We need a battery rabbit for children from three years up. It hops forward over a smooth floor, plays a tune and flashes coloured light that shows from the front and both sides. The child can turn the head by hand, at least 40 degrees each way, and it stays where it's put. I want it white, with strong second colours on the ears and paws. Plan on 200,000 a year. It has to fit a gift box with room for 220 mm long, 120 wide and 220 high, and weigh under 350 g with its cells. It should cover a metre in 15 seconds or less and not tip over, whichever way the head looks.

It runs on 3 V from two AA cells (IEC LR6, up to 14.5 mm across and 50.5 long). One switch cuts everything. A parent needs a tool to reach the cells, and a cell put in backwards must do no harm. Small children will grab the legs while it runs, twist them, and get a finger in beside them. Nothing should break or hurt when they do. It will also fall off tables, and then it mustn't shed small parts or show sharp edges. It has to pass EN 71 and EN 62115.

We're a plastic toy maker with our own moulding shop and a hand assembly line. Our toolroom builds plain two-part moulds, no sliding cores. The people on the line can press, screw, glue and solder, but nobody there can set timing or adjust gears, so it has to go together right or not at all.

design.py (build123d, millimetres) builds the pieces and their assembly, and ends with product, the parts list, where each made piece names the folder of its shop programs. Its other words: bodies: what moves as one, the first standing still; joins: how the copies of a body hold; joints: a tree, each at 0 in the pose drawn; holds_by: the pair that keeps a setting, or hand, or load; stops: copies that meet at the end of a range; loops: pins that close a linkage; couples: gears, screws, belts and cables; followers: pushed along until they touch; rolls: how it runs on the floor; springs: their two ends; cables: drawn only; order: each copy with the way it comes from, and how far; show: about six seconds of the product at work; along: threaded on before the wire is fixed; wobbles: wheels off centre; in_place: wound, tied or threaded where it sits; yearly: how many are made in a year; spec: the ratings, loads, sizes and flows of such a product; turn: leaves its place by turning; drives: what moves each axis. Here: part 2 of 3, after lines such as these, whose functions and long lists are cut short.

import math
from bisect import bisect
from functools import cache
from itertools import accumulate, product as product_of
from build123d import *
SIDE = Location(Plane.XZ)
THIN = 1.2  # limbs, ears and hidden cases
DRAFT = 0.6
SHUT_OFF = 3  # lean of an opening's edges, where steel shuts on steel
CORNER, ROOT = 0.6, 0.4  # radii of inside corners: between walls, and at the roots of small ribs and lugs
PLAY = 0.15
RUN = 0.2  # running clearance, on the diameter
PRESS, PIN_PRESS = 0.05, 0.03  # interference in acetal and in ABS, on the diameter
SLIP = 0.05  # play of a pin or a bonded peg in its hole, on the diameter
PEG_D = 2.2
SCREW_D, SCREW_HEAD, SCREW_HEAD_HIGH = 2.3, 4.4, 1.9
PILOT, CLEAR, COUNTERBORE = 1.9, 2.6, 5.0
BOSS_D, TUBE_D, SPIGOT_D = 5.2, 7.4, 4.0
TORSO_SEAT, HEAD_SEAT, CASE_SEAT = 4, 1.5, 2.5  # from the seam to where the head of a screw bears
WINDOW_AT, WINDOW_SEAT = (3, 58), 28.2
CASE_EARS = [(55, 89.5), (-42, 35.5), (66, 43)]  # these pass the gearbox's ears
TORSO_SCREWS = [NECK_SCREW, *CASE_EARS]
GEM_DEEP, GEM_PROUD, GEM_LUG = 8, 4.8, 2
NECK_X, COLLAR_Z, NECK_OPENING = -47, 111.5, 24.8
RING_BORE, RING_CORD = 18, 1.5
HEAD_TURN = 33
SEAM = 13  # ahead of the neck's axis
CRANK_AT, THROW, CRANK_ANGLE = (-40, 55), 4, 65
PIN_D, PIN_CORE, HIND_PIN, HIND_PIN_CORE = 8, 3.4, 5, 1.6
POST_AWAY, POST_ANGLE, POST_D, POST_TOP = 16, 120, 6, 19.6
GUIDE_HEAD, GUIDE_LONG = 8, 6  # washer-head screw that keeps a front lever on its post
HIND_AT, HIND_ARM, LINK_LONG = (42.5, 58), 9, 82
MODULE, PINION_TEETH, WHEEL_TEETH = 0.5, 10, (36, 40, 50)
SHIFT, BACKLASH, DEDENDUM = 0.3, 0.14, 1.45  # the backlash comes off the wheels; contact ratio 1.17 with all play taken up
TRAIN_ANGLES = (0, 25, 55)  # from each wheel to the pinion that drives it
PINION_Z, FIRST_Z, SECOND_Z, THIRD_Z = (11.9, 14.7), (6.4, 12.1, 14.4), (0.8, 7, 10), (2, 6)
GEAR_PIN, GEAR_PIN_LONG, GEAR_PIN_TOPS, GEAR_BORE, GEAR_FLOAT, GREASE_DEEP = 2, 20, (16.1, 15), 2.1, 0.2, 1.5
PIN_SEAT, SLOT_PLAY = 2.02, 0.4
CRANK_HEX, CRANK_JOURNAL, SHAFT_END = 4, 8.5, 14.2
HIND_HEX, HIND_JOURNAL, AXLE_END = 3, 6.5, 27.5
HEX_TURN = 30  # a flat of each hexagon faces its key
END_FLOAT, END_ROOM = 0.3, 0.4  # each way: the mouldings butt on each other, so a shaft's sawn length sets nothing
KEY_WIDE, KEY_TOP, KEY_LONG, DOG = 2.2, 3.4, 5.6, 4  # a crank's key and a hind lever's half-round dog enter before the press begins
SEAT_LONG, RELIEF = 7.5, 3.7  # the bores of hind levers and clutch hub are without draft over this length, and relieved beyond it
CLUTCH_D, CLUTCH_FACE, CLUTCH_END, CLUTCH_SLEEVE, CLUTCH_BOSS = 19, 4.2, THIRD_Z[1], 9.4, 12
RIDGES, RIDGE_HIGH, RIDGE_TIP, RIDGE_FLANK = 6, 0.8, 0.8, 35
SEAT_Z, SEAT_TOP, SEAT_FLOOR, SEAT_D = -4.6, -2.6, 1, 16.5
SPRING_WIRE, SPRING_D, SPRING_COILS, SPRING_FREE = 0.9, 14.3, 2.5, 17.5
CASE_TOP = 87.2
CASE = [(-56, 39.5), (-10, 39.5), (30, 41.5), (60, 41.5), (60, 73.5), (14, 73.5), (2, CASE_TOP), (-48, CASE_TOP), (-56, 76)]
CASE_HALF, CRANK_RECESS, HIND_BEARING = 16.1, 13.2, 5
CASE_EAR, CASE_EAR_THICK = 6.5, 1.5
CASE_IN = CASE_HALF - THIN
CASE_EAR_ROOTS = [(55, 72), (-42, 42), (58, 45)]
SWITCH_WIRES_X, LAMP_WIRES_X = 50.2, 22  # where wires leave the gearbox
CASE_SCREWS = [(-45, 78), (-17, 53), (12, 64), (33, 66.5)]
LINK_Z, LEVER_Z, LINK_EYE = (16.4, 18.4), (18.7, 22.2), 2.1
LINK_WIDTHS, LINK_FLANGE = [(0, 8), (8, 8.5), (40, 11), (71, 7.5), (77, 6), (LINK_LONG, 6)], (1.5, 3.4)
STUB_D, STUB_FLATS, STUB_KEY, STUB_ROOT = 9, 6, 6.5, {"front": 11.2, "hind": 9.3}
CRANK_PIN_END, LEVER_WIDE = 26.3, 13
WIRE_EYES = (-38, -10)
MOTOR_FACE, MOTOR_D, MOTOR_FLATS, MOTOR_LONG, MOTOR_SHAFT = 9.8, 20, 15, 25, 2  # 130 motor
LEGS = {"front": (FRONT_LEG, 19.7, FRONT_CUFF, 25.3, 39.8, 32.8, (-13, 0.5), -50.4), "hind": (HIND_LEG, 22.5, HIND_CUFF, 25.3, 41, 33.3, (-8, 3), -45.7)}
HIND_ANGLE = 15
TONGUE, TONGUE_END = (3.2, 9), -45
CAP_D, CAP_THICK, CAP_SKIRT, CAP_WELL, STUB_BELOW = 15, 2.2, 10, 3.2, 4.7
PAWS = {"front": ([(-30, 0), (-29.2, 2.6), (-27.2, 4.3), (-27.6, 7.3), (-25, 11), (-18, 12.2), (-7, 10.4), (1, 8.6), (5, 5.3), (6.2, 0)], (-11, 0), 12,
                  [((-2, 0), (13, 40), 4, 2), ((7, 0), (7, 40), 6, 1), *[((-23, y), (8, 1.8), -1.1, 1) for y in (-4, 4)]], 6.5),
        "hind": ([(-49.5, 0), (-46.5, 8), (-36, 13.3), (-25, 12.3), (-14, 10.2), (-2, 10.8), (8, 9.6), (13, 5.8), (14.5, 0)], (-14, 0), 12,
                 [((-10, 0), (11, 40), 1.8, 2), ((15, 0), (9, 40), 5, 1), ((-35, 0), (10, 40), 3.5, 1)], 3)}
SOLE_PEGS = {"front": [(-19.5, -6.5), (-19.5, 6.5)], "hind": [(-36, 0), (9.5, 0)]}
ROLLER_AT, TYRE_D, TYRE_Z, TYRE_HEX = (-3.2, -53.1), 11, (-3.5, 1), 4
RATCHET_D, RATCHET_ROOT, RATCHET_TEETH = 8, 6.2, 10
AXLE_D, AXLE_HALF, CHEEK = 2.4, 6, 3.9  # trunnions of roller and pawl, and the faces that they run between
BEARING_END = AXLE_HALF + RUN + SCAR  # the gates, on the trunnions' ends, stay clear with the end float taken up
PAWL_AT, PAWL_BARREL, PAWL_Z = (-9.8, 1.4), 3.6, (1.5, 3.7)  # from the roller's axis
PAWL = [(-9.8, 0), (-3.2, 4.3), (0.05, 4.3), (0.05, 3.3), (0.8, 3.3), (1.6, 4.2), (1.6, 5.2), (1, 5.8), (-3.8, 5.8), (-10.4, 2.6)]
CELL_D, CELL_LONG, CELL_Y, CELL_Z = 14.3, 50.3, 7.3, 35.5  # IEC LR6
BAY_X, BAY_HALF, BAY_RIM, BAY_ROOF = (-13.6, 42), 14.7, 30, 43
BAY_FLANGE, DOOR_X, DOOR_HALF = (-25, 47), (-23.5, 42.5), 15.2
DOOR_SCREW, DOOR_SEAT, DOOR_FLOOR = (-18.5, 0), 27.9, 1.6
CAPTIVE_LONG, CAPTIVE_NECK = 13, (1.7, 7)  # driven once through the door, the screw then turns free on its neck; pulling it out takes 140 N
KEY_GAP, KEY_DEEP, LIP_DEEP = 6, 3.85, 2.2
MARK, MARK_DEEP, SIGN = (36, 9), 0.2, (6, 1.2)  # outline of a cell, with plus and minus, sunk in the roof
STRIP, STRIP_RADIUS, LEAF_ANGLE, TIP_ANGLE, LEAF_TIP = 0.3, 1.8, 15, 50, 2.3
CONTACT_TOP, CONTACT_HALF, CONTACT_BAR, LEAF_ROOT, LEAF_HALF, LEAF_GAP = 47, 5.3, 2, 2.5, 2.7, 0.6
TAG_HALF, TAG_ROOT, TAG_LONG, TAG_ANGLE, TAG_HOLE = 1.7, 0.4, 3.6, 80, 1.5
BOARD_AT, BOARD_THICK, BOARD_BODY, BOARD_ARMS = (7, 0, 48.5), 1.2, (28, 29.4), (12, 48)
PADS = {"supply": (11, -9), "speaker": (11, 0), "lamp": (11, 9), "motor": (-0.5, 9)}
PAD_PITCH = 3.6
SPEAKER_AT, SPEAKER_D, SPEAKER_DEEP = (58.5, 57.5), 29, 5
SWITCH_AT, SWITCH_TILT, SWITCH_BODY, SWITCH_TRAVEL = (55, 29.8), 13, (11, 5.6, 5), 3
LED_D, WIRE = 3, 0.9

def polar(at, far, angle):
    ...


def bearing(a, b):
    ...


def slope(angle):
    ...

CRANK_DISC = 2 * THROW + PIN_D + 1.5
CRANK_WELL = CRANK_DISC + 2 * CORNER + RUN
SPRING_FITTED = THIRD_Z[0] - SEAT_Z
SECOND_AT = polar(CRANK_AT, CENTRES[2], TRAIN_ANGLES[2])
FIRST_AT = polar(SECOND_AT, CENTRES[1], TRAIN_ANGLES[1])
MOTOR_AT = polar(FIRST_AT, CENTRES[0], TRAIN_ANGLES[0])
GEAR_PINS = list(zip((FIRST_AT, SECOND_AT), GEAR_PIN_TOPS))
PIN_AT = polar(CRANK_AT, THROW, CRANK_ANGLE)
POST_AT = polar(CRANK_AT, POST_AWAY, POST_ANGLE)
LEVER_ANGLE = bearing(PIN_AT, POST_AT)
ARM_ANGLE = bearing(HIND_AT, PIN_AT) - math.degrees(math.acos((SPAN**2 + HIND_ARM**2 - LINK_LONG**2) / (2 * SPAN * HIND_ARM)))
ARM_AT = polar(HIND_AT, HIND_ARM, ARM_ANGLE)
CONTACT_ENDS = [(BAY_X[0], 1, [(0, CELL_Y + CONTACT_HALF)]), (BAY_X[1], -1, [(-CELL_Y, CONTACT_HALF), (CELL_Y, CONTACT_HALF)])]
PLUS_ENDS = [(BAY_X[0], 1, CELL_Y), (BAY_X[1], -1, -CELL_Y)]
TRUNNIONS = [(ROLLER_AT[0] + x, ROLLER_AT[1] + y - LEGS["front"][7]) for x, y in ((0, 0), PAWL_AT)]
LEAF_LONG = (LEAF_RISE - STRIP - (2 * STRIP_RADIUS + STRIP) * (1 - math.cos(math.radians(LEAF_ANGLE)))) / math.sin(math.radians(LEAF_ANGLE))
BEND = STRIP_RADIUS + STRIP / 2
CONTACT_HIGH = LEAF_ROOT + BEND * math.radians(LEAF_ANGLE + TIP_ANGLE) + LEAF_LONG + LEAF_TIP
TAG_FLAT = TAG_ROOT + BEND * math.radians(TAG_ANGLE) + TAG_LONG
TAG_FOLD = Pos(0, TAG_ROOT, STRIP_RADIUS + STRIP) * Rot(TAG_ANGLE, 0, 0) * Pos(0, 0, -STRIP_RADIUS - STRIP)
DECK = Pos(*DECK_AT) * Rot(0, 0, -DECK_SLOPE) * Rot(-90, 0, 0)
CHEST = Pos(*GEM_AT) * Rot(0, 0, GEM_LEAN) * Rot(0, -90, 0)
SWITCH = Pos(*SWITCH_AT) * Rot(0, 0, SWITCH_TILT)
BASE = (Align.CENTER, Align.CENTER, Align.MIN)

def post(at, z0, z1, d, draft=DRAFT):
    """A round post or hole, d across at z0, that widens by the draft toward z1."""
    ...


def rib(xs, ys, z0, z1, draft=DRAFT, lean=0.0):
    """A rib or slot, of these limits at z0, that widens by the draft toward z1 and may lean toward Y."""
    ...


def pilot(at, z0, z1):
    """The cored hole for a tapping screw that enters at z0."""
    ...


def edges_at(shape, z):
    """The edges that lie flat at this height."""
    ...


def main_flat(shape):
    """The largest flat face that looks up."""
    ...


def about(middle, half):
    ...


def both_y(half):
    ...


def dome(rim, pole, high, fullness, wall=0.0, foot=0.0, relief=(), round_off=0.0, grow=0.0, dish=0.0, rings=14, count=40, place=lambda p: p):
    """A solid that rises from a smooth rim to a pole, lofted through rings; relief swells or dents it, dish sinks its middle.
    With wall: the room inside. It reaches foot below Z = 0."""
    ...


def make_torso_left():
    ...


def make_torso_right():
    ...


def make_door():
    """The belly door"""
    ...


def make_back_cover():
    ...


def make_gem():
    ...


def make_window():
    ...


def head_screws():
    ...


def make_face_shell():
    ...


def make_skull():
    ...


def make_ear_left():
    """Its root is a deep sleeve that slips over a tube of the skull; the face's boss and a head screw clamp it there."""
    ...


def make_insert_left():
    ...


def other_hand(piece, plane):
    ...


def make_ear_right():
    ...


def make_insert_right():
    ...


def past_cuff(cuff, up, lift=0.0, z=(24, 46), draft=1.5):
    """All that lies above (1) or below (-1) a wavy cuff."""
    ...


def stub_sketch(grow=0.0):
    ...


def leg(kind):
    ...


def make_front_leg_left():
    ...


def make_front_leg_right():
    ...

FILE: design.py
def make_hind_leg_left():
    return leg("hind")


def make_hind_leg_right():
    return other_hand(leg("hind"), Plane.XY)


def make_cap():
    """Solvent-bonded by its skirt and its rim, so that a child can't pick it out."""
    with BuildPart() as cap:
        Cylinder(CAP_D / 2, CAP_THICK, align=BASE)
        fillet(cap.edges().group_by(Axis.Z)[-1], 1)
        add(post((0, 0), 0, 0.3 - CAP_WELL, CAP_SKIRT, 0))
        chamfer(cap.edges().group_by(Axis.Z)[0], 0.3)
        add(post((0, 0), -CAP_WELL, CAP_THICK - 1.5, CAP_SKIRT - 2, -DRAFT), mode=Mode.SUBTRACT)
    return cap.part


def paw_dome(kind, wall=0.0):
    half, pole, high, ankle, _ = PAWS[kind]
    return dome(both_y(half), pole, high, 2.5, wall, wall / 2, ankle, count=72)


def sole_dome(kind, wall=0.0):
    half, pole, _, _, deep = PAWS[kind]
    return dome(both_y(half), pole, deep, 2.8, wall, wall / 2, count=72, place=lambda p: Vector(p.X, p.Y, -p.Z))


def paw_top(kind, wall=0.0):
    """Where the leg stands on the paw."""
    ((x, y), *cuff), parting = LEGS[kind][2], LEGS[kind][7]
    return Pos(0, 0, -parting) * SIDE * past_cuff([(x - 0.6 * wall, y), *cuff], 1, -wall, (-20, 20), 0)


def paw(kind):
    """The upper of a paw, on its parting line."""
    tongues, parting = LEGS[kind][6:]
    with BuildPart() as room:
        add(paw_dome(kind, THIN))
        add(paw_top(kind, 2), mode=Mode.SUBTRACT)
        add([rib(about(x, TONGUE[0] / 2 + 1.2), about(0, TONGUE[1] / 2 + 1.2), TONGUE_END - parting + 0.5, 30) for x in tongues], mode=Mode.SUBTRACT)
        add([post(at, -1, 30, 4.6) for at in SOLE_PEGS[kind]], mode=Mode.SUBTRACT)
        if kind == "front":  # ribs that close the bearings of roller and pawl
            add([rib(about(x, AXLE_D / 2 + 0.6), (way * (CHEEK + 0.5), way * (BEARING_END - 0.1)), -1, 30) for x, _ in TRUNNIONS for way in (1, -1)], mode=Mode.SUBTRACT)
    with BuildPart() as upper:
        add(paw_dome(kind))
        add([paw_top(kind), room.part], mode=Mode.SUBTRACT)
        add([rib(about(x, TONGUE[0] / 2 + SLIP), about(0, TONGUE[1] / 2 + SLIP), TONGUE_END - parting - 0.5, 30) for x in tongues], mode=Mode.SUBTRACT)
        add([post(at, -1, 7.5, PEG_D + SLIP, 0) for at in SOLE_PEGS[kind]], mode=Mode.SUBTRACT)
        if kind == "front":  # these enter the sole's slots, and locate it with its pegs
            x, z = TRUNNIONS[0]
            add([rib(about(x, AXLE_D / 2), (way * (CHEEK + 0.6), way * (BEARING_END - RUN)), 0.5, z + (AXLE_D + RUN) / 2, 0) for way in (1, -1)])
    return upper.part


def sole(kind):
    """The sole under a paw, pegged into it."""
    with BuildPart() as room:
        add(sole_dome(kind, THIN))
        add([post(at, 1, -12, 3.6) for at in SOLE_PEGS[kind]], mode=Mode.SUBTRACT)
        if kind == "front":
            add([rib(about(x, AXLE_D / 2 + 1.3), (way * CHEEK, way * (AXLE_HALF + 7)), 1, -12) for x, _ in TRUNNIONS for way in (1, -1)], mode=Mode.SUBTRACT)
    with BuildPart() as plate:
        add(sole_dome(kind))
        add(room.part, mode=Mode.SUBTRACT)
        add([post(at, -1, 3, PEG_D, -DRAFT) for at in SOLE_PEGS[kind]])
        if kind == "front":  # bearings of roller and pawl, and a stepped window that takes the roller one way round only
            add([rib(about(x, (AXLE_D + RUN) / 2), about(0, BEARING_END), z - (AXLE_D + RUN) / 2, 1) for x, z in TRUNNIONS], mode=Mode.SUBTRACT)
            add([rib(about(ROLLER_AT[0], TYRE_D / 2 + 0.3), (-TYRE_Z[1] - 0.5, CHEEK), -7, 1),
                 rib(about(ROLLER_AT[0], RATCHET_D / 2), (-CHEEK, 0), -7, 1)], mode=Mode.SUBTRACT)
    return plate.part


def make_front_paw():
    return paw("front")


def make_hind_paw():
    return paw("hind")


def make_front_sole():
    return sole("front")


def make_hind_sole():
    return sole("hind")


def trunnions():
    with BuildPart() as axle:
        Cylinder(AXLE_D / 2, 2 * AXLE_HALF)
        chamfer(axle.edges().filter_by(GeomType.CIRCLE), 0.3)
    return axle.part


def make_roller():
    """Axle, ratchet and the tyre's hexagon seat in one"""
    pitch, face = 360 / RATCHET_TEETH, CHEEK - RUN
    with BuildPart() as roller:
        with BuildSketch(Plane.XY.offset(TYRE_Z[1])):
            Polygon(*[polar((0, 0), across / 2, 90 + (k + part) * pitch) for k in range(RATCHET_TEETH)
                      for part, across in ((0, RATCHET_ROOT), (0, RATCHET_D), (0.15, RATCHET_D))], align=None)
        extrude(amount=face - TYRE_Z[1])
        extrude(Pos(0, 0, -face) * hexagon(TYRE_HEX), face + TYRE_Z[1])
        add(trunnions())
    return roller.part


def make_tyre():
    with BuildPart() as tyre:
        add(post((0, 0), *TYRE_Z, TYRE_D, 0))
        fillet(tyre.edges().filter_by(GeomType.CIRCLE).sort_by(Axis.Z)[0], 0.5)
        extrude(hexagon(TYRE_HEX - 2 * PRESS), CHEEK, both=True, mode=Mode.SUBTRACT)
    return tyre.part


def make_pawl():
    """A hook whose pivot lies below its pull, so that load draws it into the ratchet"""
    with BuildPart() as pawl:
        with BuildSketch(Plane.XY.offset(PAWL_Z[0])):
            Polygon(*[(x - PAWL_AT[0], y - PAWL_AT[1]) for x, y in PAWL], align=None)
        extrude(amount=PAWL_Z[1] - PAWL_Z[0])
        add([post((0, 0), PAWL_Z[1], -PAWL_Z[1], PAWL_BARREL, -DRAFT), trunnions()])
    return pawl.part


# ---------------------------------------------------------------- drive module

def gear_sketch(teeth, shift):
    """Involute teeth at 20 degrees, one of them on X."""
    pitch_r, press = MODULE * teeth / 2, math.radians(20)
    base_r, root_r, tip_r = pitch_r * math.cos(press), pitch_r + MODULE * (shift - DEDENDUM), pitch_r + MODULE * (shift + 1)
    start = max(base_r, root_r)

    def half_tooth(r):
        angle = math.acos(base_r / r)
        thick = MODULE * (math.pi / 2 + 2 * shift * math.tan(press)) - (BACKLASH if shift < 0 else 0)
        return math.degrees(thick / (2 * pitch_r) + math.tan(press) - press - math.tan(angle) + angle)

    radii = start, 0.55 * start + 0.45 * tip_r, tip_r
    edges = []
    for k in range(teeth):
        middle, following = 360 * k / teeth, 360 * (k + 1) / teeth
        rising, falling = ([polar((0, 0), r, middle + way * half_tooth(r)) for r in radii][::-way] for way in (-1, 1))
        roots = [polar((0, 0), root_r, middle + half_tooth(start)), polar((0, 0), root_r, following - half_tooth(start))] if root_r < start else []
        gap = [falling[-1], *roots, polar((0, 0), start, following - half_tooth(start))]
        edges += [Edge.make_three_point_arc(*rising), Edge.make_line(rising[-1], falling[0]), Edge.make_three_point_arc(*falling),
                  *map(Edge.make_line, gap, gap[1:])]
    return Face(Wire(edges))


def hexagon(across, turn=HEX_TURN):
    with BuildSketch() as section:
        RegularPolygon(across / 2, 6, major_radius=False, rotation=turn)
    return section.sketch


def make_pinion():
    with BuildPart() as pinion:
        extrude(Pos(0, 0, PINION_Z[0]) * gear_sketch(PINION_TEETH, SHIFT), PINION_Z[1] - PINION_Z[0])
        add(post((0, 0), 0, 20, MOTOR_SHAFT - PRESS, 0), mode=Mode.SUBTRACT)
    return pinion.part


def compound_gear(teeth, levels):
    low, step, high = levels
    with BuildPart() as gear:
        extrude(Pos(0, 0, low) * gear_sketch(PINION_TEETH, SHIFT), step - low)
        extrude(Pos(0, 0, step) * gear_sketch(teeth, -SHIFT), high - step)
        add([post((0, 0), 0, 20, GEAR_BORE, 0), post((0, 0), high, high - GREASE_DEEP, GEAR_BORE + 0.8, -8)], mode=Mode.SUBTRACT)
    return gear.part


def make_first_gear():
    return compound_gear(WHEEL_TEETH[0], FIRST_Z)


def make_second_gear():
    return compound_gear(WHEEL_TEETH[1], SECOND_Z)


def ridges(deeper, reach):
    """The clutch's radial ridges or, deeper, their grooves."""
    half_root, half_tip = (RIDGE_TIP / 2 + rise / slope(RIDGE_FLANK) for rise in (RIDGE_HIGH + 0.3, -deeper))
    top, bottom = CLUTCH_FACE + 0.3, CLUTCH_FACE - RIDGE_HIGH - deeper
    with BuildPart() as star:
        for k in range(RIDGES):
            with BuildSketch(Plane.YZ.rotated((0, 0, 360 * k / RIDGES)).offset(CLUTCH_SLEEVE / 2 - 0.5)):
                Polygon((-half_tip, bottom), (half_tip, bottom), (half_root, top), (-half_root, top), align=None)
        extrude(amount=reach)
        add(post((0, 0), 0, CLUTCH_END, 2 * reach, 0), mode=Mode.INTERSECT)
    return star.solids()


def make_crank_gear():
    """Free on the clutch hub; it drives through the grooves in its web, and backs off against the spring when a leg is held."""
    low, high = THIRD_Z
    with BuildPart() as gear:
        extrude(Pos(0, 0, low) * gear_sketch(WHEEL_TEETH[2], -SHIFT), high - low)
        add(post((0, 0), low, low - 3, CLUTCH_BOSS, -DRAFT))
        chamfer(gear.edges().group_by(Axis.Z)[0], 0.3)
        add([post((0, 0), CLUTCH_FACE, high + 1, CLUTCH_D + 1.2), post((0, 0), SEAT_TOP, high, CLUTCH_SLEEVE + RUN + 0.05, 0)], mode=Mode.SUBTRACT)
        add(ridges(0.1, CLUTCH_D / 2 + 0.3), mode=Mode.SUBTRACT)
    return gear.part


def make_clutch_hub():
    """Pressed on the crank shaft. Its one keyway takes the keys of both cranks, which sets them in phase."""
    seat = SEAT_FLOOR - CLUTCH_END + SEAT_LONG
    with BuildPart() as hub:
        add([post((0, 0), SEAT_FLOOR - CLUTCH_END, SEAT_TOP, CLUTCH_SLEEVE, 0), post((0, 0), SEAT_TOP, CLUTCH_END, CLUTCH_SLEEVE)])
        chamfer(hub.edges().group_by(Axis.Z)[0], 0.3)
        add([post((0, 0), CLUTCH_FACE + 0.1, CLUTCH_END, CLUTCH_D, 0), *ridges(0, CLUTCH_D / 2 - 0.2)])
        extrude(hexagon(CRANK_HEX - PRESS), CLUTCH_END, both=True, mode=Mode.SUBTRACT)
        add(rib((0, KEY_TOP + 0.1), about(0, KEY_WIDE / 2 + 0.1), CLUTCH_END, -CLUTCH_END), mode=Mode.SUBTRACT)
        add([post((0, 0), seat, CLUTCH_END, CRANK_HEX + 0.8), post((0, 0), seat, seat - 0.8, CRANK_HEX + 0.8, -35)], mode=Mode.SUBTRACT)
    return hub.part


def make_spring_seat():
    """A cap that is pressed on the hub's end and backed by the right crank."""
    with BuildPart() as seat:
        add([post((0, 0), SEAT_Z, SEAT_TOP, CLUTCH_BOSS, -DRAFT), post((0, 0), -CLUTCH_END, SEAT_Z, SEAT_D, 0)])
        add([post((0, 0), SEAT_FLOOR - CLUTCH_END, 0, CLUTCH_SLEEVE - 2 * PRESS, 0), post((0, 0), -CLUTCH_END, 0, 2 * KEY_TOP + 0.6, 0)], mode=Mode.SUBTRACT)
    return seat.part


def make_clutch_spring():
    with BuildPart() as spring:
        Cylinder(SPRING_D / 2, SPRING_FITTED, align=BASE)
        Hole(SPRING_D / 2 - SPRING_WIRE)
    return spring.part


def make_crank_shaft():
    with BuildPart() as shaft:
        extrude(hexagon(CRANK_HEX, 0), SHAFT_END, both=True)
    return shaft.part


def make_hind_axle():
    with BuildPart() as axle:
        extrude(hexagon(HIND_HEX, 0), AXLE_END, both=True)
    return axle.part


def make_crank():
    """Slides on to the shaft until its key is in the clutch hub, and is then pressed until it butts."""
    with BuildPart() as crank:
        add(post((0, 0), CLUTCH_END, CASE_HALF - 1, CRANK_JOURNAL, 0))
        chamfer(crank.edges().group_by(Axis.Z)[0], 0.3)
        add(post((0, 0), CRANK_RECESS + END_FLOAT, CASE_HALF, CRANK_DISC, 0))
        add(post((THROW, 0), CASE_HALF, CRANK_PIN_END, PIN_D, -DRAFT))
        chamfer(crank.edges().group_by(Axis.Z)[-1], 0.4)
        extrude(hexagon(CRANK_HEX - PRESS), SHAFT_END + END_ROOM, mode=Mode.SUBTRACT)
        extrude(hexagon(CRANK_HEX + SLIP), SHAFT_END - KEY_LONG + 0.4, mode=Mode.SUBTRACT)
        add([post((0, 0), CLUTCH_END, CLUTCH_END + 0.6, CRANK_HEX + 0.9, -40), post((THROW, 0), CASE_HALF + 0.5, CRANK_PIN_END + 1, PIN_CORE)], mode=Mode.SUBTRACT)
        add(rib((CRANK_HEX / 2 + 0.1, KEY_TOP), about(0, KEY_WIDE / 2), CLUTCH_END + 0.6, CLUTCH_END - KEY_LONG, -DRAFT))
    return crank.part


def stub(kind):
    """The keyed stub that a leg is screwed to."""
    end = LEGS[kind][4] - STUB_BELOW
    with BuildPart() as key:
        add(post((0, 0), end - STUB_KEY, LEVER_Z[1] - 0.5, STUB_ROOT[kind]))
        extrude(Pos(0, 0, end) * stub_sketch(), -STUB_KEY, taper=-DRAFT)
        chamfer(key.edges().group_by(Axis.Z)[-1], 0.4)
        add(pilot((0, 0), end, end - 7.2), mode=Mode.SUBTRACT)
    return key.part


def make_front_lever():
    """Rides on the crank pin. Its slot steps down to bear at the root of the gearbox's post, under the head of the guide screw."""
    with BuildPart() as lever:
        with BuildSketch(Plane.XY.offset(LINK_Z[0])):
            with Locations(((POST_AWAY + THROW - 1) / 2, 0)):
                SlotCenterToCenter(POST_AWAY + THROW - 1, LEVER_WIDE)
            with Locations((POST_AWAY, 0)):
                SlotCenterToCenter(2 * THROW + 0.6, POST_D + RUN, mode=Mode.SUBTRACT)
        extrude(amount=LEVER_Z[1] - LINK_Z[0], taper=-DRAFT)
        with BuildSketch(Plane.XY.offset(POST_TOP - RUN)):
            with Locations((POST_AWAY + THROW, 0)):
                SlotCenterToCenter(4 * THROW, GUIDE_HEAD + 0.8)
            with Locations((POST_AWAY + THROW, 0)):
                Rectangle(LEVER_WIDE, 2 * LEVER_WIDE, align=(Align.MIN, Align.CENTER))
        extrude(amount=LEVER_Z[1] - POST_TOP + 1, mode=Mode.SUBTRACT)
        add(rib((-LEVER_WIDE, PIN_D / 2 + LINK_EYE + 0.6), about(0, LEVER_WIDE), LEVER_Z[0], LINK_Z[0] - 1), mode=Mode.SUBTRACT)  # clears the link's eye
        add(stub("front"))
        add(post((0, 0), LEVER_Z[0], CRANK_PIN_END + END_ROOM + END_FLOAT, PIN_D + RUN - 0.05, -DRAFT), mode=Mode.SUBTRACT)
    return lever.part


def make_hind_lever():
    """The hubs of both levers meet in half-round dogs, which set them in phase and stop the press."""
    seat = AXLE_END - SEAT_LONG
    with BuildPart() as lever:
        with BuildSketch(Plane.XY.offset(LEVER_Z[0])):
            Circle(STUB_D / 2 + 1.5)
            with Locations((HIND_ARM / 2, 0)):
                SlotCenterToCenter(HIND_ARM, HIND_PIN + 3)
        extrude(amount=LEVER_Z[1] - LEVER_Z[0])
        add(stub("hind"))
        add(post((0, 0), CASE_HALF + END_FLOAT, -DOG, HIND_JOURNAL + 0.1, -DRAFT))
        chamfer(lever.edges().group_by(Axis.Z)[0], 0.3)
        add(rib(about(0, HIND_JOURNAL), (-HIND_JOURNAL, 0), DOG, -DOG - 1), mode=Mode.SUBTRACT)
        add([post((0, 0), CASE_HALF + END_FLOAT, LEVER_Z[0], HIND_JOURNAL + 1.6), post((HIND_ARM, 0), LINK_Z[0], LEVER_Z[0], HIND_PIN, 0)])
        extrude(hexagon(HIND_HEX - PRESS), AXLE_END + END_ROOM, mode=Mode.SUBTRACT)
        add([post((0, 0), seat, -DOG - 1, RELIEF), post((0, 0), seat, seat + 0.8, RELIEF, -30)], mode=Mode.SUBTRACT)
        add(post((HIND_ARM, 0), LINK_Z[0] + THIN, LEVER_Z[1], HIND_PIN_CORE), mode=Mode.SUBTRACT)
    return lever.part


def link_belly(inset=0.0):
    """The plan of a link between its eyes."""
    side = [(x + short * inset, wide / 2 - inset) for (x, wide), short in zip(LINK_WIDTHS[1:-2], (2, 0, -2))]
    with BuildSketch() as plan:
        Polygon(*[(x, -y) for x, y in side], *side[::-1], align=None)
    return plan.sketch


def make_link():
    """A fish-bellied channel, stiff against buckling both ways."""
    thick, (flange, high) = LINK_Z[1] - LINK_Z[0], LINK_FLANGE
    edge = [(x, wide / 2) for x, wide in LINK_WIDTHS]
    with BuildPart() as link:
        with BuildSketch():
            Polygon(*[(x, -y) for x, y in edge], *edge[::-1], align=None)
            for x, pin in ((0, PIN_D), (LINK_LONG, HIND_PIN)):
                with Locations((x, 0)):
                    Circle(pin / 2 + LINK_EYE)
                    Circle((pin + RUN) / 2, mode=Mode.SUBTRACT)
        extrude(amount=thick)
        extrude(Pos(0, 0, thick) * link_belly(), high, taper=1)
        extrude(Pos(0, 0, THIN) * link_belly(flange), thick + high, taper=-1, mode=Mode.SUBTRACT)
    return link.part

def case_outline(inset=0.0):
    with BuildSketch() as plan:
        Polygon(*CASE, align=None)
        fillet(plan.vertices().sort_by_distance(CASE[0])[0], 15)
        fillet([v for v in plan.vertices() if v.Y > 75], 5)
        fillet([v for v in plan.vertices() if v.X > 59], 2)
        if inset:
            offset(amount=-inset)
    return plan.sketch


def motor_sketch(grow=0.0):
    with BuildSketch() as can:
        Circle(MOTOR_D / 2 + grow)
        Rectangle(MOTOR_FLATS + 2 * grow, 2 * MOTOR_D, mode=Mode.INTERSECT)
    return can.sketch


def bay_notch(top):
    return rib((DOOR_SCREW[0] - 3.4, BAY_X[1] + 2.1), (30, top), 17, -1, SHUT_OFF)


def case_notches():
    """What is open to the gearbox's seam: the cell box and its flanges, the speaker's window, two ways and two eyes for wires."""
    return [bay_notch(BAY_ROOF + THIN + PLAY),
            rib((BAY_FLANGE[0] - PLAY, BAY_FLANGE[1] + PLAY), (BAY_ROOF - 0.05, BAY_ROOF + THIN + 0.05), BAY_HALF + 0.1, -1),
            rib((50, 62), about(SPEAKER_AT[1], 10), 10, -1, SHUT_OFF),
            rib(about(SWITCH_WIRES_X, 1.2), (38, 44), 2.5, -1, SHUT_OFF), rib(about(LAMP_WIRES_X, 2), (71, 76), 1.5, -1, SHUT_OFF),
            *[rib(about(x, 2), (CASE_TOP + 0.1, CASE_TOP + 2.5), 1.5, -1, SHUT_OFF) for x in WIRE_EYES]]


def case_half(bosses):
    """What both gearbox halves share: shell, ears, bearings, and the seats of cell box, board and speaker. The bosses stand on its floor."""
    rib_x = SPEAKER_AT[0] - SPEAKER_DEEP - 0.1
    with BuildPart() as room:
        extrude(case_outline(THIN), CASE_IN, taper=DRAFT)
        add([post(CRANK_AT, CRANK_RECESS - THIN, CASE_HALF, CRANK_WELL + 2 * THIN, 0), post(CRANK_AT, SECOND_Z[2] + 0.5, CASE_HALF, CRANK_JOURNAL + 3.2, 0),
             post(HIND_AT, CASE_HALF - HIND_BEARING, CASE_HALF, HIND_JOURNAL + 3.2, 1)], mode=Mode.SUBTRACT)
        add(rib((rib_x - 1.2, rib_x), (38, 76), 0, CASE_HALF), mode=Mode.SUBTRACT)
        add(post(POST_AT, CASE_IN - 1.6, CASE_HALF, 15, 0), mode=Mode.SUBTRACT)  # pad behind the guide post
        add(bosses, mode=Mode.SUBTRACT)
        fillet(main_flat(room).outer_wire().edges(), CORNER)
        fillet(main_flat(room).inner_wires().edges(), ROOT)
        fillet(edges_at(room, CASE_IN).filter_by(lambda edge: edge.center().X > rib_x), ROOT)
        fillet(edges_at(room, CRANK_RECESS - THIN).sort_by(SortBy.LENGTH)[0], CORNER)
        add(rib((BAY_FLANGE[0] - 1.6, BAY_FLANGE[1] + 1.4), (38, BAY_ROOF + 3), 0, CASE_HALF).cut(bay_notch(BAY_ROOF + 5)), mode=Mode.SUBTRACT)
    with BuildPart() as well:
        add(post(CRANK_AT, CRANK_RECESS, 17, CRANK_WELL, 0))
        fillet(edges_at(well, CRANK_RECESS), CORNER)
    with BuildPart() as half:
        extrude(case_outline(), CASE_HALF, taper=DRAFT)
        fillet(edges_at(half, CASE_HALF), CORNER + THIN)
        for at, root in zip(CASE_EARS, CASE_EAR_ROOTS):
            with BuildSketch():
                SlotCenterPoint(((at[0] + root[0]) / 2, (at[1] + root[1]) / 2), at, CASE_EAR)
            extrude(amount=CASE_EAR_THICK)
        add([rib(about(x, 1.5), (CASE_TOP - 1, CASE_TOP + 3.8), 0, 2.8, 0) for x in WIRE_EYES])
        add(room.part, mode=Mode.SUBTRACT)
        add([post(at, -1, 2, SPIGOT_D + PLAY, 0) for at in CASE_EARS], mode=Mode.SUBTRACT)
        add([well.part, post(CRANK_AT, 0, 17, CRANK_JOURNAL + RUN, 0), post(HIND_AT, CASE_HALF - HIND_BEARING, 17, HIND_JOURNAL + RUN)], mode=Mode.SUBTRACT)
        add(post(POST_AT, POST_TOP, CASE_HALF - 0.5, POST_D - 0.15))
        chamfer(half.edges().group_by(Axis.Z)[-1], 0.3)
        add([pilot(POST_AT, POST_TOP, CASE_IN - 2), *case_notches()], mode=Mode.SUBTRACT)
        add(rib(about(WINDOW_AT[0], BOARD_ARMS[0] / 2 + PLAY), (BOARD_AT[2] - 0.1, BOARD_AT[2] + BOARD_THICK + 0.1), CASE_IN - 1, 17, 0), mode=Mode.SUBTRACT)
        add(rib(about(WINDOW_AT[0], BOARD_ARMS[0] / 2 - 1.2), (BOARD_AT[2], BOARD_AT[2] + BOARD_THICK + 1.6), CASE_IN - 1, 17, 0), mode=Mode.SUBTRACT)  # lets the LEDs pass
    return half.part


def locating_slot(at, across):
    with BuildSketch() as seat:
        with Locations(at):
            SlotCenterToCenter(SLOT_PLAY, across, rotation=bearing(SECOND_AT, at))
    return seat.sketch


def make_gearbox_left():
    with BuildPart() as cradle:
        extrude(Pos(*MOTOR_AT, MOTOR_FACE - 6) * motor_sketch(1.4), CASE_HALF - MOTOR_FACE + 5, taper=-DRAFT)
        extrude(Pos(*MOTOR_AT, MOTOR_FACE + 0.1) * motor_sketch(0.1), -7, taper=-DRAFT, mode=Mode.SUBTRACT)
        extrude(Pos(*MOTOR_AT, CASE_HALF) * motor_sketch(-1.3), -8, taper=-DRAFT, mode=Mode.SUBTRACT)
        add(rib((MOTOR_AT[0] - 12, MOTOR_AT[0] - 3), about(MOTOR_AT[1], 14), CASE_HALF, 0), mode=Mode.SUBTRACT)
    with BuildPart() as half:
        add(case_half([cradle.part, post(SECOND_AT, SECOND_Z[2] + GEAR_FLOAT, CASE_HALF, 4.6), *[post(at, 0, CASE_HALF, BOSS_D) for at in CASE_SCREWS]]))
        add(post(FIRST_AT, FIRST_Z[2] + GEAR_FLOAT, CASE_HALF + 1.2, 5, 0))
        add([post(at, 0.5, -0.8, SPIGOT_D, 0) for at in CASE_SCREWS])
        add([pilot(at, -1, CASE_IN - 1) for at in CASE_SCREWS], mode=Mode.SUBTRACT)
        add(post(SECOND_AT, 0, GEAR_PIN_TOPS[1] + 0.1, PIN_SEAT, 0), mode=Mode.SUBTRACT)
        extrude(locating_slot(FIRST_AT, PIN_SEAT), GEAR_PIN_TOPS[0] + 0.1, mode=Mode.SUBTRACT)
        add([post(MOTOR_AT, CASE_IN - 1, PINION_Z[1] + 0.4, 7.2, 0), post(MOTOR_AT, CASE_IN, 17, MOTOR_SHAFT + 1.2, 0)], mode=Mode.SUBTRACT)  # traps the pinion
    return half.part


def make_gearbox_right():
    gear_bosses = [post(at, GEAR_FLOAT - levels[0], CASE_IN + 0.5, BOSS_D) for at, levels in ((FIRST_AT, FIRST_Z), (SECOND_AT, SECOND_Z))]
    with BuildPart() as cradle:
        extrude(Pos(*MOTOR_AT, 0) * motor_sketch(1.4), CASE_IN + 0.5, taper=-DRAFT)
        add(rib((MOTOR_AT[0] + 5, MOTOR_AT[0] + 12), about(MOTOR_AT[1], 5.5), CASE_HALF, -1), mode=Mode.SUBTRACT)
    with BuildPart() as half:
        add(case_half([cradle.part, *gear_bosses, *[post(at, 0, CASE_HALF, TUBE_D) for at in CASE_SCREWS]]))
        add(gear_bosses)
        extrude(Pos(*MOTOR_AT, MOTOR_LONG - MOTOR_FACE) * motor_sketch(0.05), -CASE_HALF, taper=-DRAFT, mode=Mode.SUBTRACT)
        for (at, top), levels in zip(GEAR_PINS, (FIRST_Z, SECOND_Z)):
            add([post(at, -10, GEAR_PIN_LONG - top, GEAR_PIN - PIN_PRESS, 0), post(at, GEAR_FLOAT - levels[0], 0.6 - levels[0], GEAR_PIN + 0.5, -35),
                 post(at, 6.2, 17, 2.6)], mode=Mode.SUBTRACT)
        for at in CASE_SCREWS:
            add([post(at, CASE_SEAT, 17, COUNTERBORE), post(at, 0, 3, CLEAR, 0), post(at, 0, 1, SPIGOT_D + PLAY, 0)], mode=Mode.SUBTRACT)
        for at in CASE_SCREWS[2:]:
            extrude(locating_slot(at, SPIGOT_D + PLAY), 1, mode=Mode.SUBTRACT)
        add(post(MOTOR_AT, CASE_IN - 1, 17, 10.2, 0), mode=Mode.SUBTRACT)
        mirror(about=Plane.XY, mode=Mode.REPLACE)
    return half.part


def make_cell_box():
    """Bay for two AA cells (IEC LR6), open toward the door, keyed and marked for polarity."""
    front, rear = BAY_X
    with BuildPart() as room:
        add(rib(BAY_X, about(0, BAY_HALF), BAY_ROOF, BAY_RIM - 1))
        add(rib((front + 6, rear - 6), (-0.5, 0.5), BAY_ROOF - 3, BAY_ROOF + 1, 0), mode=Mode.SUBTRACT)
        fillet(edges_at(room, BAY_ROOF).filter_by(lambda edge: front + 1 < edge.center().X < rear - 1), CORNER)
        for way in (1, -1):
            lips = way * (CELL_Y + CONTACT_HALF - 1.3), way * (BAY_HALF + 1)
            add([rib((front - 1, front + LIP_DEEP), lips, BAY_ROOF + 1, BAY_RIM, -DRAFT), rib((rear + 1, rear - LIP_DEEP), lips, BAY_ROOF + 1, BAY_RIM, -DRAFT)],
                mode=Mode.SUBTRACT)
        add(rib((rear + 1, rear - LIP_DEEP), about(0, CELL_Y - CONTACT_HALF + 1.3), BAY_ROOF + 1, BAY_RIM, -DRAFT), mode=Mode.SUBTRACT)
        for (end, way, y), side in product_of(PLUS_ENDS, (1, -1)):  # only a cell that lies the right way round reaches the plus leaf
            xs, ys = (end - way * 2, end + way * KEY_DEEP), (y + side * KEY_GAP / 2, y + side * (KEY_GAP / 2 + 2.2))
            add(rib(xs, ys, BAY_ROOF + 1, BAY_RIM + 0.5, -DRAFT).cut(Pos(xs[1], y, BAY_RIM + 3) * Rot(0, way * 25, 0) * rib((0, way * 3), (-9, 9), 1, -5, 0)),
                mode=Mode.SUBTRACT)
    with BuildPart() as box:
        add(rib((front - 1.7, rear + 1.7), about(0, CASE_HALF), BAY_ROOF, BAY_RIM, -DRAFT))
        add(rib((front - 1.7, rear + 1.7), about(0, CASE_HALF), BAY_ROOF, BAY_ROOF + THIN, 0))
        with BuildSketch(Plane.XZ) as flanges:
            with Locations((sum(BAY_FLANGE) / 2, BAY_ROOF + THIN / 2)):
                Rectangle(BAY_FLANGE[1] - BAY_FLANGE[0], THIN)
            with Locations((sum(BAY_X) / 2, BAY_ROOF)):
                Rectangle(rear - front + 2 * 1.68, 2 * THIN)
            fillet(flanges.vertices().group_by(Axis.Y)[1].sort_by(Axis.X)[1:3], CORNER)
        extrude(amount=BAY_HALF, both=True)
        add([post(DOOR_SCREW, DOOR_SEAT, BAY_ROOF, BOSS_D), rib((DOOR_SCREW[0], front - 1), (-0.5, 0.5), BAY_RIM + 1, BAY_ROOF)])
        for end, way, _ in CONTACT_ENDS:  # pockets that give the contacts' leaves their length
            add(rib((end - way * 1.6, end + way * 3), about(0, CELL_Y + CONTACT_HALF + 1.5), BAY_ROOF + THIN, CONTACT_TOP + 1.5, -DRAFT))
        fillet(main_flat(box).inner_wires().edges(), ROOT)
        thread = DOOR_SEAT - DOOR_FLOOR + CAPTIVE_NECK[1]
        add([room.part, post(DOOR_SCREW, thread, DOOR_SEAT - 1, CLEAR), pilot(DOOR_SCREW, thread - 0.1, BAY_ROOF - 0.5)], mode=Mode.SUBTRACT)
        for _, way, y in PLUS_ENDS:
            with BuildSketch(Plane((sum(BAY_X) / 2, y, BAY_ROOF), x_dir=(-way, 0, 0), z_dir=(0, 0, 1))):
                RectangleRounded(*MARK, 1)
                with Locations((MARK[0] / 2, 0)):
                    Rectangle(5, 4)
                with GridLocations(MARK[0] - 2 * SIGN[0], 0, 2, 1):
                    Rectangle(*SIGN, mode=Mode.SUBTRACT)
                with Locations((MARK[0] / 2 - SIGN[0], 0)):
                    Rectangle(*SIGN[::-1], mode=Mode.SUBTRACT)
            extrude(amount=MARK_DEEP, mode=Mode.SUBTRACT)
        for end, way, contacts in CONTACT_ENDS:
            for y, half in contacts:
                add([rib((end, end + way * (STRIP + 0.2)), about(y, half + 0.1), CONTACT_TOP, BAY_RIM - 1),
                     rib((end, end + way), about(y, TAG_HALF + 0.2), CONTACT_TOP, CONTACT_TOP + 3, 0)], mode=Mode.SUBTRACT)
            add([rib((end + way * 0.3, end + way * 1.6), about(y, LEAF_HALF + 0.2), CONTACT_TOP, BAY_ROOF - 0.5) for y in (-CELL_Y, CELL_Y)], mode=Mode.SUBTRACT)
    return box.part


def folded(start, *runs):
    """The section of a bent strip that leaves Y = 0 upward (1) or downward (-1): straights, with the angles of the bends between them."""
    with BuildSketch() as section:
        with BuildLine():
            edge = Line((0, STRIP / 2), (runs[0], STRIP / 2))
            for angle, long in zip(runs[1::2], runs[2::2]):
                arc = JernArc(edge @ 1, edge % 1, BEND, angle)
                edge = Line(arc @ 1, arc @ 1 + (arc % 1) * long)
        trace(line_width=STRIP)
    return Plane((0, 0, 0), x_dir=(0, start, 0), z_dir=(start, 0, 0)) * section.sketch


def contact(middles, fitted=True):
    """A stamped contact that hangs from Y = 0: spring leaves with a lead-in, and a solder tag that is bent over the cell box after fitting."""
    with BuildPart() as strip:
        with BuildSketch():
            Rectangle(2 * (max(middles) + CONTACT_HALF), CONTACT_HIGH, align=(Align.CENTER, Align.MAX))
            with Locations([(x, -CONTACT_BAR) for x in middles]):
                Rectangle(2 * (LEAF_HALF + LEAF_GAP), CONTACT_HIGH, align=(Align.CENTER, Align.MAX), mode=Mode.SUBTRACT)
        extrude(amount=STRIP)
        for x in middles:
            extrude(Pos(x, 0, 0) * folded(-1, LEAF_ROOT, LEAF_ANGLE, LEAF_LONG, -TIP_ANGLE, LEAF_TIP), LEAF_HALF, both=True)
        extrude(folded(1, TAG_ROOT, TAG_ANGLE, TAG_LONG) if fitted else folded(1, TAG_FLAT), TAG_HALF, both=True)
        add((TAG_FOLD if fitted else Pos(0, TAG_FLAT - TAG_LONG)) * post((0, TAG_LONG - TAG_HALF), -1, 1, TAG_HOLE, 0), mode=Mode.SUBTRACT)
    return strip.part


def make_cell_contact():
    return contact([0])


def make_cell_bridge():
    return contact([-CELL_Y, CELL_Y])


def make_board():
    with BuildPart() as board:
        with BuildSketch() as plan:
            Rectangle(*BOARD_BODY)
            with Locations((WINDOW_AT[0] - BOARD_AT[0], 0)):
                Rectangle(*BOARD_ARMS)
            fillet(plan.vertices(), 0.5)
        extrude(amount=BOARD_THICK)
    return board.part


# ---------------------------------------------------------------- bought parts

def make_motor():
    with BuildPart() as motor:
        extrude(motor_sketch(), -MOTOR_LONG)
        add([post((0, 0), 0, 1.6, 6, 0), post((0, 0), -MOTOR_LONG, -MOTOR_LONG - 2, 10, 0)])
        add([rib(about(MOTOR_FLATS / 2 + 0.75, 1.25), about(y, 0.75), 2 - MOTOR_LONG, 2.3 - MOTOR_LONG, 0) for y in (-3.5, 3.5)])
        add(post((0, 0), 2, -MOTOR_LONG - 1, MOTOR_SHAFT + SLIP, 0), mode=Mode.SUBTRACT)
    return motor.part


def make_motor_shaft():
    with BuildPart() as shaft:
        add(post((0, 0), -MOTOR_LONG - 0.9, 9.5, MOTOR_SHAFT, 0))
    return shaft.part


def make_thermal_cutout():
    """Drawn in the motor's place: it lies on a flat of the can, and one of its tabs reaches the plus terminal."""
    flat = MOTOR_FLATS / 2
    with BuildPart() as cutout:
        add([rib((flat, flat + 1.2), about(3, 1.8), -18, -12, 0), rib(about(flat + 0.6, 0.1), about(3, 1), 2.4 - MOTOR_LONG, -8, 0)])
    return cutout.part


def make_speaker():
    with BuildPart() as speaker:
        Cylinder(SPEAKER_D / 2, 3, align=BASE)
        Cylinder(SPEAKER_D / 2 - 2, SPEAKER_DEEP, align=BASE)
        Cone(SPEAKER_D / 2 - 1.5, 5, 1.5, align=BASE, mode=Mode.SUBTRACT)
    return speaker.part


def make_switch():
    long, wide, high = SWITCH_BODY
    with BuildPart() as switch:
        add(rib(about(0, long / 2), (0, high), -wide / 2, wide / 2, 0))
        add([rib(about(x, 0.4), (high, high + 3.5), -0.2, 0.2, 0) for x in (-3, 0, 3)])
        add([rib(about(0, 3 + SWITCH_TRAVEL / 2), (0.5, 2.6), -1.9, 1.9, 0), rib(about(0, 1.6 + SWITCH_TRAVEL / 2), (-1, 1), -1.6, 1.6, 0)], mode=Mode.SUBTRACT)
    return switch.part


def make_switch_knob():
    with BuildPart() as knob:
        add([rib((-3, 3), (0.55, 2.55), -1.85, 1.85, 0), rib((-1.5, 1.5), (-5, 1), -1.5, 1.5, 0)])
    return knob.part


def make_cell():
    with BuildPart() as cell:
        Cylinder(CELL_D / 2, CELL_LONG - 1.2, align=BASE)
        chamfer(cell.edges().filter_by(GeomType.CIRCLE), 0.4)
        Cylinder(2.55, CELL_LONG, align=BASE)
    return cell.part


def make_led():
    with BuildPart() as led:
        Cylinder(LED_D / 2, 5.2, align=BASE)
        fillet(led.edges().group_by(Axis.Z)[-1], 1.4)
        Cylinder(1.9, 1, align=BASE)
        add(rib((-1.5, 1.5), (-0.25, 0.25), -4, 0, 0))
    return led.part


def make_friction_ring():
    with BuildPart() as ring:
        Torus((RING_BORE + RING_CORD) / 2, RING_CORD / 2)
    return ring.part


def make_gear_pin():
    with BuildPart() as pin:
        Cylinder(GEAR_PIN / 2, GEAR_PIN_LONG, align=BASE)
        chamfer(pin.edges().filter_by(GeomType.CIRCLE), 0.2)
    return pin.part


def screw(long, neck=None, flange=None):
    """A pan-head tapping screw; a captive one has a neck (across, long), and a washer head its flange."""
    shank = [(SCREW_D / 2, -neck[1]), (neck[0] / 2, 0.1 - neck[1]), (neck[0] / 2, 0)] if neck else [(SCREW_D / 2, 0)]
    rim = [(flange / 2, 0), (flange / 2, 0.6), (SCREW_HEAD / 2, 0.6)] if flange else [(SCREW_HEAD / 2, 0)]
    with BuildPart() as tapping:
        with BuildSketch(Plane.XZ):
            Polygon((0, -long), (0.25, -long), (SCREW_D / 2, 1.84 - long), *shank, *rim, (SCREW_HEAD / 2, 1.1),
                    (1.45, SCREW_HEAD_HIGH), (0, SCREW_HEAD_HIGH), align=None)
        revolve()
        with Locations((0, 0, SCREW_HEAD_HIGH)):
            Box(2.4, 0.5, 1.8, mode=Mode.SUBTRACT)
            Box(0.5, 2.4, 1.8, mode=Mode.SUBTRACT)
    return tapping.part


# ---------------------------------------------------------------- places

def at_side(at, angle=0.0, out=0.0):
    return SIDE * Pos(*at, out) * Rot(0, 0, angle)


def meshing(angle, teeth, other_teeth, toward):
    """The angle of a gear that meshes with one at this angle, and lies in the direction toward from it."""
    return toward + 180 + 180 / other_teeth + (toward - angle) * teeth / other_teeth


def world(at, y=0.0):
    return [at[0], y, at[1]]


def spot(place, *point):
    return list((place * Pos(*point)).position)


FLIP = Rot(180, 0, 0)
HANDS = (Location(), FLIP)  # left, right
SECOND_ANGLE = meshing(CRANK_ANGLE, WHEEL_TEETH[2], PINION_TEETH, TRAIN_ANGLES[2])
FIRST_ANGLE = meshing(SECOND_ANGLE, WHEEL_TEETH[1], PINION_TEETH, TRAIN_ANGLES[1])
PINION_ANGLE = meshing(FIRST_ANGLE, WHEEL_TEETH[0], PINION_TEETH, TRAIN_ANGLES[0])
HEAD_PLACE = Pos(NECK_X, 0, 0) * Rot(0, 0, HEAD_TURN) * Location(Plane((-SEAM, 0, 0), x_dir=(0, -1, 0), z_dir=(-1, 0, 0)))
LEG_PLACE = {"front": at_side(PIN_AT), "hind": at_side(HIND_AT, HIND_ANGLE)}
PAW_PLACES = {kind: [LEG_PLACE[kind] * Pos(0, LEGS[kind][7], way * LEGS[kind][5]) * Rot(-90, 0, 0) for way in (1, -1)] for kind in LEGS}
ROLLER_PLACES = [LEG_PLACE["front"] * Pos(*ROLLER_AT, way * LEGS["front"][5]) for way in (1, -1)]
PAWL_PLACES = [place * Pos(*PAWL_AT) for place in ROLLER_PLACES]
CRANK_PLACE = at_side(CRANK_AT, CRANK_ANGLE)
MOTOR_PLACE = at_side(MOTOR_AT, 0, MOTOR_FACE)
LED_PLACE = SIDE * CHEST * Pos(0, 0, -GEM_DEEP - 1)
CONTACT_PLACES = [Location(Plane((BAY_X[1], y, CONTACT_TOP), x_dir=(0, -1, 0), z_dir=(-1, 0, 0))) for y in (-CELL_Y, CELL_Y)]

if __name__ == "__main__":
    short_screw, long_screw, guide_screw, gear_pin = screw(8), screw(10), screw(GUIDE_LONG, flange=GUIDE_HEAD), make_gear_pin()
    window, cap, crank, link, front_lever, hind_lever = make_window(), make_cap(), make_crank(), make_link(), make_front_lever(), make_hind_lever()
    front_paw, hind_paw, front_sole, hind_sole, roller = make_front_paw(), make_hind_paw(), make_front_sole(), make_hind_sole(), make_roller()
    tyre, pawl, cell, cell_contact = make_tyre(), make_pawl(), make_cell(), make_cell_contact()
    assembly = Compound(children=[
        SIDE * make_torso_left(),  # Torso left-1
        SIDE * make_torso_right(),  # Torso right-1
        SIDE * DECK * make_back_cover(),  # Back cover-1
        SIDE * CHEST * make_gem(),  # Gem-1
        *[at_side(WINDOW_AT) * hand * Pos(0, 0, WINDOW_SEAT) * window for hand in HANDS],  # Window
        Location() * make_door(),  # Door-1
        HEAD_PLACE * make_face_shell(),  # Face shell-1
        HEAD_PLACE * make_skull(),  # Skull-1
        HEAD_PLACE * make_ear_left(),  # Ear left-1
        HEAD_PLACE * make_ear_right(),  # Ear right-1
        HEAD_PLACE * make_insert_left(),  # Insert left-1
        HEAD_PLACE * make_insert_right(),  # Insert right-1
        Pos(NECK_X, 0, COLLAR_Z) * make_friction_ring(),  # Friction ring-1
        LEG_PLACE["front"] * make_front_leg_left(),  # Front leg left-1
        LEG_PLACE["front"] * make_front_leg_right(),  # Front leg right-1
        LEG_PLACE["hind"] * make_hind_leg_left(),  # Hind leg left-1
        LEG_PLACE["hind"] * make_hind_leg_right(),  # Hind leg right-1
        *[LEG_PLACE[kind] * hand * Pos(0, 0, LEGS[kind][4]) * cap for kind in LEGS for hand in HANDS],  # Cap
        *[place * front_paw for place in PAW_PLACES["front"]],  # Front paw
        *[place * front_sole for place in PAW_PLACES["front"]],  # Front sole
        *[place * hind_paw for place in PAW_PLACES["hind"]],  # Hind paw
        *[place * hind_sole for place in PAW_PLACES["hind"]],  # Hind sole
        *[place * roller for place in ROLLER_PLACES],  # Roller
        *[place * tyre for place in ROLLER_PLACES],  # Tyre
        *[place * pawl for place in PAWL_PLACES],  # Pawl
        SIDE * make_gearbox_left(),  # Gearbox left-1
        SIDE * make_gearbox_right(),  # Gearbox right-1
        MOTOR_PLACE * make_motor(),  # Motor-1
        MOTOR_PLACE * make_motor_shaft(),  # Motor shaft-1
        MOTOR_PLACE * make_thermal_cutout(),  # Thermal cutout-1
        at_side(MOTOR_AT, PINION_ANGLE) * make_pinion(),  # Pinion-1
        at_side(FIRST_AT, FIRST_ANGLE) * make_first_gear(),  # First gear-1
        at_side(SECOND_AT, SECOND_ANGLE) * make_second_gear(),  # Second gear-1
        CRANK_PLACE * make_crank_gear(),  # Crank gear-1
        CRANK_PLACE * make_clutch_hub(),  # Clutch hub-1
        CRANK_PLACE * Pos(0, 0, SEAT_Z) * make_clutch_spring(),  # Clutch spring-1
        CRANK_PLACE * make_spring_seat(),  # Spring seat-1
        *[at_side(at, 0, top - GEAR_PIN_LONG) * gear_pin for at, top in GEAR_PINS],  # Gear pin
        at_side(CRANK_AT, CRANK_ANGLE + HEX_TURN) * make_crank_shaft(),  # Crank shaft-1
        *[CRANK_PLACE * hand * crank for hand in HANDS],  # Crank
        *[at_side(PIN_AT, LEVER_ANGLE) * hand * front_lever for hand in HANDS],  # Front lever
        *[at_side(PIN_AT, bearing(PIN_AT, ARM_AT)) * hand * Pos(0, 0, LINK_Z[0]) * link for hand in HANDS],  # Link
        at_side(HIND_AT, ARM_ANGLE + HEX_TURN) * make_hind_axle(),  # Hind axle-1
        *[at_side(HIND_AT, ARM_ANGLE) * hand * hind_lever for hand in HANDS],  # Hind lever
        Location() * make_cell_box(),  # Cell box-1
        *[place * cell_contact for place in CONTACT_PLACES],  # Cell contact
        Location(Plane((BAY_X[0], 0, CONTACT_TOP), x_dir=(0, 1, 0), z_dir=(1, 0, 0))) * make_cell_bridge(),  # Cell bridge-1
        *[Pos(sum(BAY_X) / 2, -way * CELL_Y, CELL_Z) * Rot(0, way * 90, 0) * Pos(0, 0, -CELL_LONG / 2) * cell for way in (1, -1)],  # Cell
        Pos(BOARD_AT) * make_board(),  # Board-1
        Pos(world(SPEAKER_AT)) * Rot(0, -90, 0) * make_speaker(),  # Speaker-1
        SIDE * SWITCH * make_switch(),  # Switch-1
        SIDE * SWITCH * Pos(SWITCH_TRAVEL / 2, 0, 0) * make_switch_knob(),  # Switch knob-1
        LED_PLACE * make_led(),  # LED-1
        *[at_side(at) * FLIP * Pos(0, 0, TORSO_SEAT) * long_screw for at in TORSO_SCREWS],  # Long screw
        *[HEAD_PLACE * Pos(*at, -HEAD_SEAT) * FLIP * long_screw for at in head_screws()],  # Long screw
        *[at_side(at) * FLIP * Pos(0, 0, CASE_SEAT) * short_screw for at in CASE_SCREWS],  # Short screw
        *[LEG_PLACE[kind] * hand * Pos(0, 0, LEGS[kind][4] - CAP_WELL) * short_screw for kind in LEGS for hand in HANDS],  # Short screw
        *[at_side(POST_AT) * hand * Pos(0, 0, POST_TOP) * guide_screw for hand in HANDS],  # Guide screw
        Pos(*DOOR_SCREW, DOOR_SEAT - DOOR_FLOOR) * FLIP * screw(CAPTIVE_LONG, CAPTIVE_NECK),  # Door screw-1
    ])


def copies(name, *numbers):
    return [f"{name}-{n}" for n in numbers]


def made(material, finish, *names, **more):
    return {name: {"folder": name.lower().replace(" ", "_"), "material": material, "finish": finish, **more} for name in names}


def tapping(name, start, end):
    return {"bought": name, "material": "steel", "finish": "zinc steel", "threads": [{"male": True, "d": SCREW_D, "pitch": -1, "from": [0, 0, -start], "to": [0, 0, -end]}]}


def wire(colour, *points):
    """A 28 AWG lead inside the torso, through these points."""
    ways = [Vector(points[min(k + 1, len(points) - 1)]) - Vector(points[max(k - 1, 0)]) for k in range(len(points))]
    return {"d": WIRE, "finish": f"{colour} plastic", "through": [["torso", list(p), list(w.normalized())] for p, w in zip(points, ways)]}


def pad(name, pole, above=0.0):
    x, y = PADS[name]
    return BOARD_AT[0] + x, BOARD_AT[1] + y + (pole - 1.5) * PAD_PITCH, BOARD_AT[2] + BOARD_THICK + above


def tag(k, above=0.0):
    return spot(CONTACT_PLACES[k] * TAG_FOLD, 0, TAG_LONG - TAG_HALF, -above)


WHITE, NAVY, CORAL, PURPLE = "#f3f0ea plastic", "#1b2136 plastic", "#d4483f plastic", "#571268 tinted plastic"
BLACK, NATURAL = "black plastic", "#ece6d2 plastic"
LEFT, RIGHT, UP, DOWN = [0, -1, 0], [0, 1, 0], [0, 0, 1], [0, 0, -1]
AHEAD = list(Vector(-1, 0, 0).rotate(Axis.Z, HEAD_TURN))
BEHIND = [-v for v in AHEAD]
MOTOR = "brushed DC motor 130 with knurled shaft, 3 V, 1 mNm and 0.5 A at 7500 rpm, 3.6 mNm and 1.5 A stalled"
SLIDE_SWITCH = "slide switch 1P2T 11 x 5.6, 2 A"
RATIO = math.prod(teeth / PINION_TEETH for teeth in WHEEL_TEETH)
EFFICIENCY = 0.65
SIDES = (("left", 1, LEFT), ("right", 2, RIGHT))

product = {
    "name": "Electric walking rabbit toy",
    "yearly": 200000,
    "pieces": {
        **made("ABS", WHITE, "Torso left", "Torso right", "Door", "Face shell", "Skull", "Ear left", "Ear right"),
        **made("ABS", WHITE, "Front leg left", "Front leg right", "Hind leg left", "Hind leg right"),
        **made("ABS", NAVY, "Back cover", "Insert left", "Insert right", "Front paw", "Front sole", "Hind paw", "Hind sole"),
        **made("ABS", CORAL, "Cap"),
        **made("ABS", PURPLE, "Gem", "Window"),  # a clear grade
        **made("TPE", "dark grey plastic", "Tyre"),
        **made("ABS", BLACK, "Gearbox left", "Gearbox right", "Cell box"),
        **made("acetal (POM)", NATURAL, "Pinion", "Second gear", "Clutch hub", "Spring seat", "Crank", "Hind lever", "Roller"),
        **made("PA6", NATURAL, "First gear", "Crank gear", "Front lever", "Link", "Pawl"),
        **made("spring steel", "steel", "Clutch spring"),
        **made("free-cutting steel 11SMnPb30", "zinc steel", "Crank shaft", "Hind axle"),
        **made("stainless spring steel 301", "nickel", "Cell contact", "Cell bridge", flexible=True, set=True),
        **made("FR4", "green", "Board"),
        "Motor": {"bought": MOTOR, "material": "steel", "finish": "zinc steel", "grams": 16},
        "Motor shaft": {"bought": MOTOR, "material": "steel", "finish": "steel", "grams": 0.8},
        "Thermal cutout": {"bought": "self-resetting thermal cut-out 75 C, 2 A, 6 x 3.6 x 1.2", "material": "PA6", "finish": BLACK, "grams": 0.2},
        "Speaker": {"bought": "speaker 29 mm 8 ohm 0.5 W", "material": "ABS", "finish": BLACK, "grams": 5},
        "Switch": {"bought": SLIDE_SWITCH, "material": "steel", "finish": "zinc steel", "grams": 0.7},
        "Switch knob": {"bought": SLIDE_SWITCH, "material": "PA6", "finish": BLACK, "grams": 0.1},
        "LED": {"bought": "LED 3"},
        "Cell": {"bought": "CELL AA", "grams": 23},
        "Friction ring": {"bought": f"ORING {RING_BORE}x{RING_CORD}"},
        "Gear pin": {"bought": f"ISO2338 {GEAR_PIN}x{GEAR_PIN_LONG}"},
        "Short screw": {"bought": "TAPPING 2.3x8"},
        "Long screw": {"bought": "TAPPING 2.3x10"},
        "Guide screw": tapping(f"washer-head tapping screw {SCREW_D} x {GUIDE_LONG}, head {GUIDE_HEAD}", 0, GUIDE_LONG),
        "Door screw": tapping(f"captive tapping screw {SCREW_D} x {CAPTIVE_LONG}, neck {CAPTIVE_NECK[0]} x {CAPTIVE_NECK[1]}", CAPTIVE_NECK[1], CAPTIVE_LONG),
    },

    "bodies": {
        "torso": ["Torso left-1"],
        "head": ["Face shell-1", "Skull-1", "Ear left-1", "Ear right-1", "Insert left-1", "Insert right-1", *copies("Long screw", 5, 6, 7, 8)],
        "rotor": ["Motor shaft-1", "Pinion-1"],
        "first gear": ["First gear-1"],
        "second gear": ["Second gear-1"],
        "crank": ["Crank shaft-1", "Clutch hub-1", "Crank gear-1", "Clutch spring-1", "Spring seat-1", *copies("Crank", 1, 2)],  # with the clutch engaged
        **{f"front leg {side}": [f"Front leg {side}-1", f"Front lever-{n}", f"Front paw-{n}", f"Front sole-{n}", f"Cap-{n}", f"Short screw-{4 + n}"]
           for side, n, _ in SIDES},
        **{f"roller {side}": [f"Roller-{n}", f"Tyre-{n}"] for side, n, _ in SIDES},
        **{f"pawl {side}": [f"Pawl-{n}"] for side, n, _ in SIDES},
        **{f"link {side}": [f"Link-{n}"] for side, n, _ in SIDES},
        "hind legs": ["Hind axle-1", "Hind leg left-1", "Hind leg right-1", *copies("Hind lever", 1, 2), *copies("Hind paw", 1, 2), *copies("Hind sole", 1, 2),
                      *copies("Cap", 3, 4), *copies("Short screw", 7, 8)],
        "knob": ["Switch knob-1"],
    },
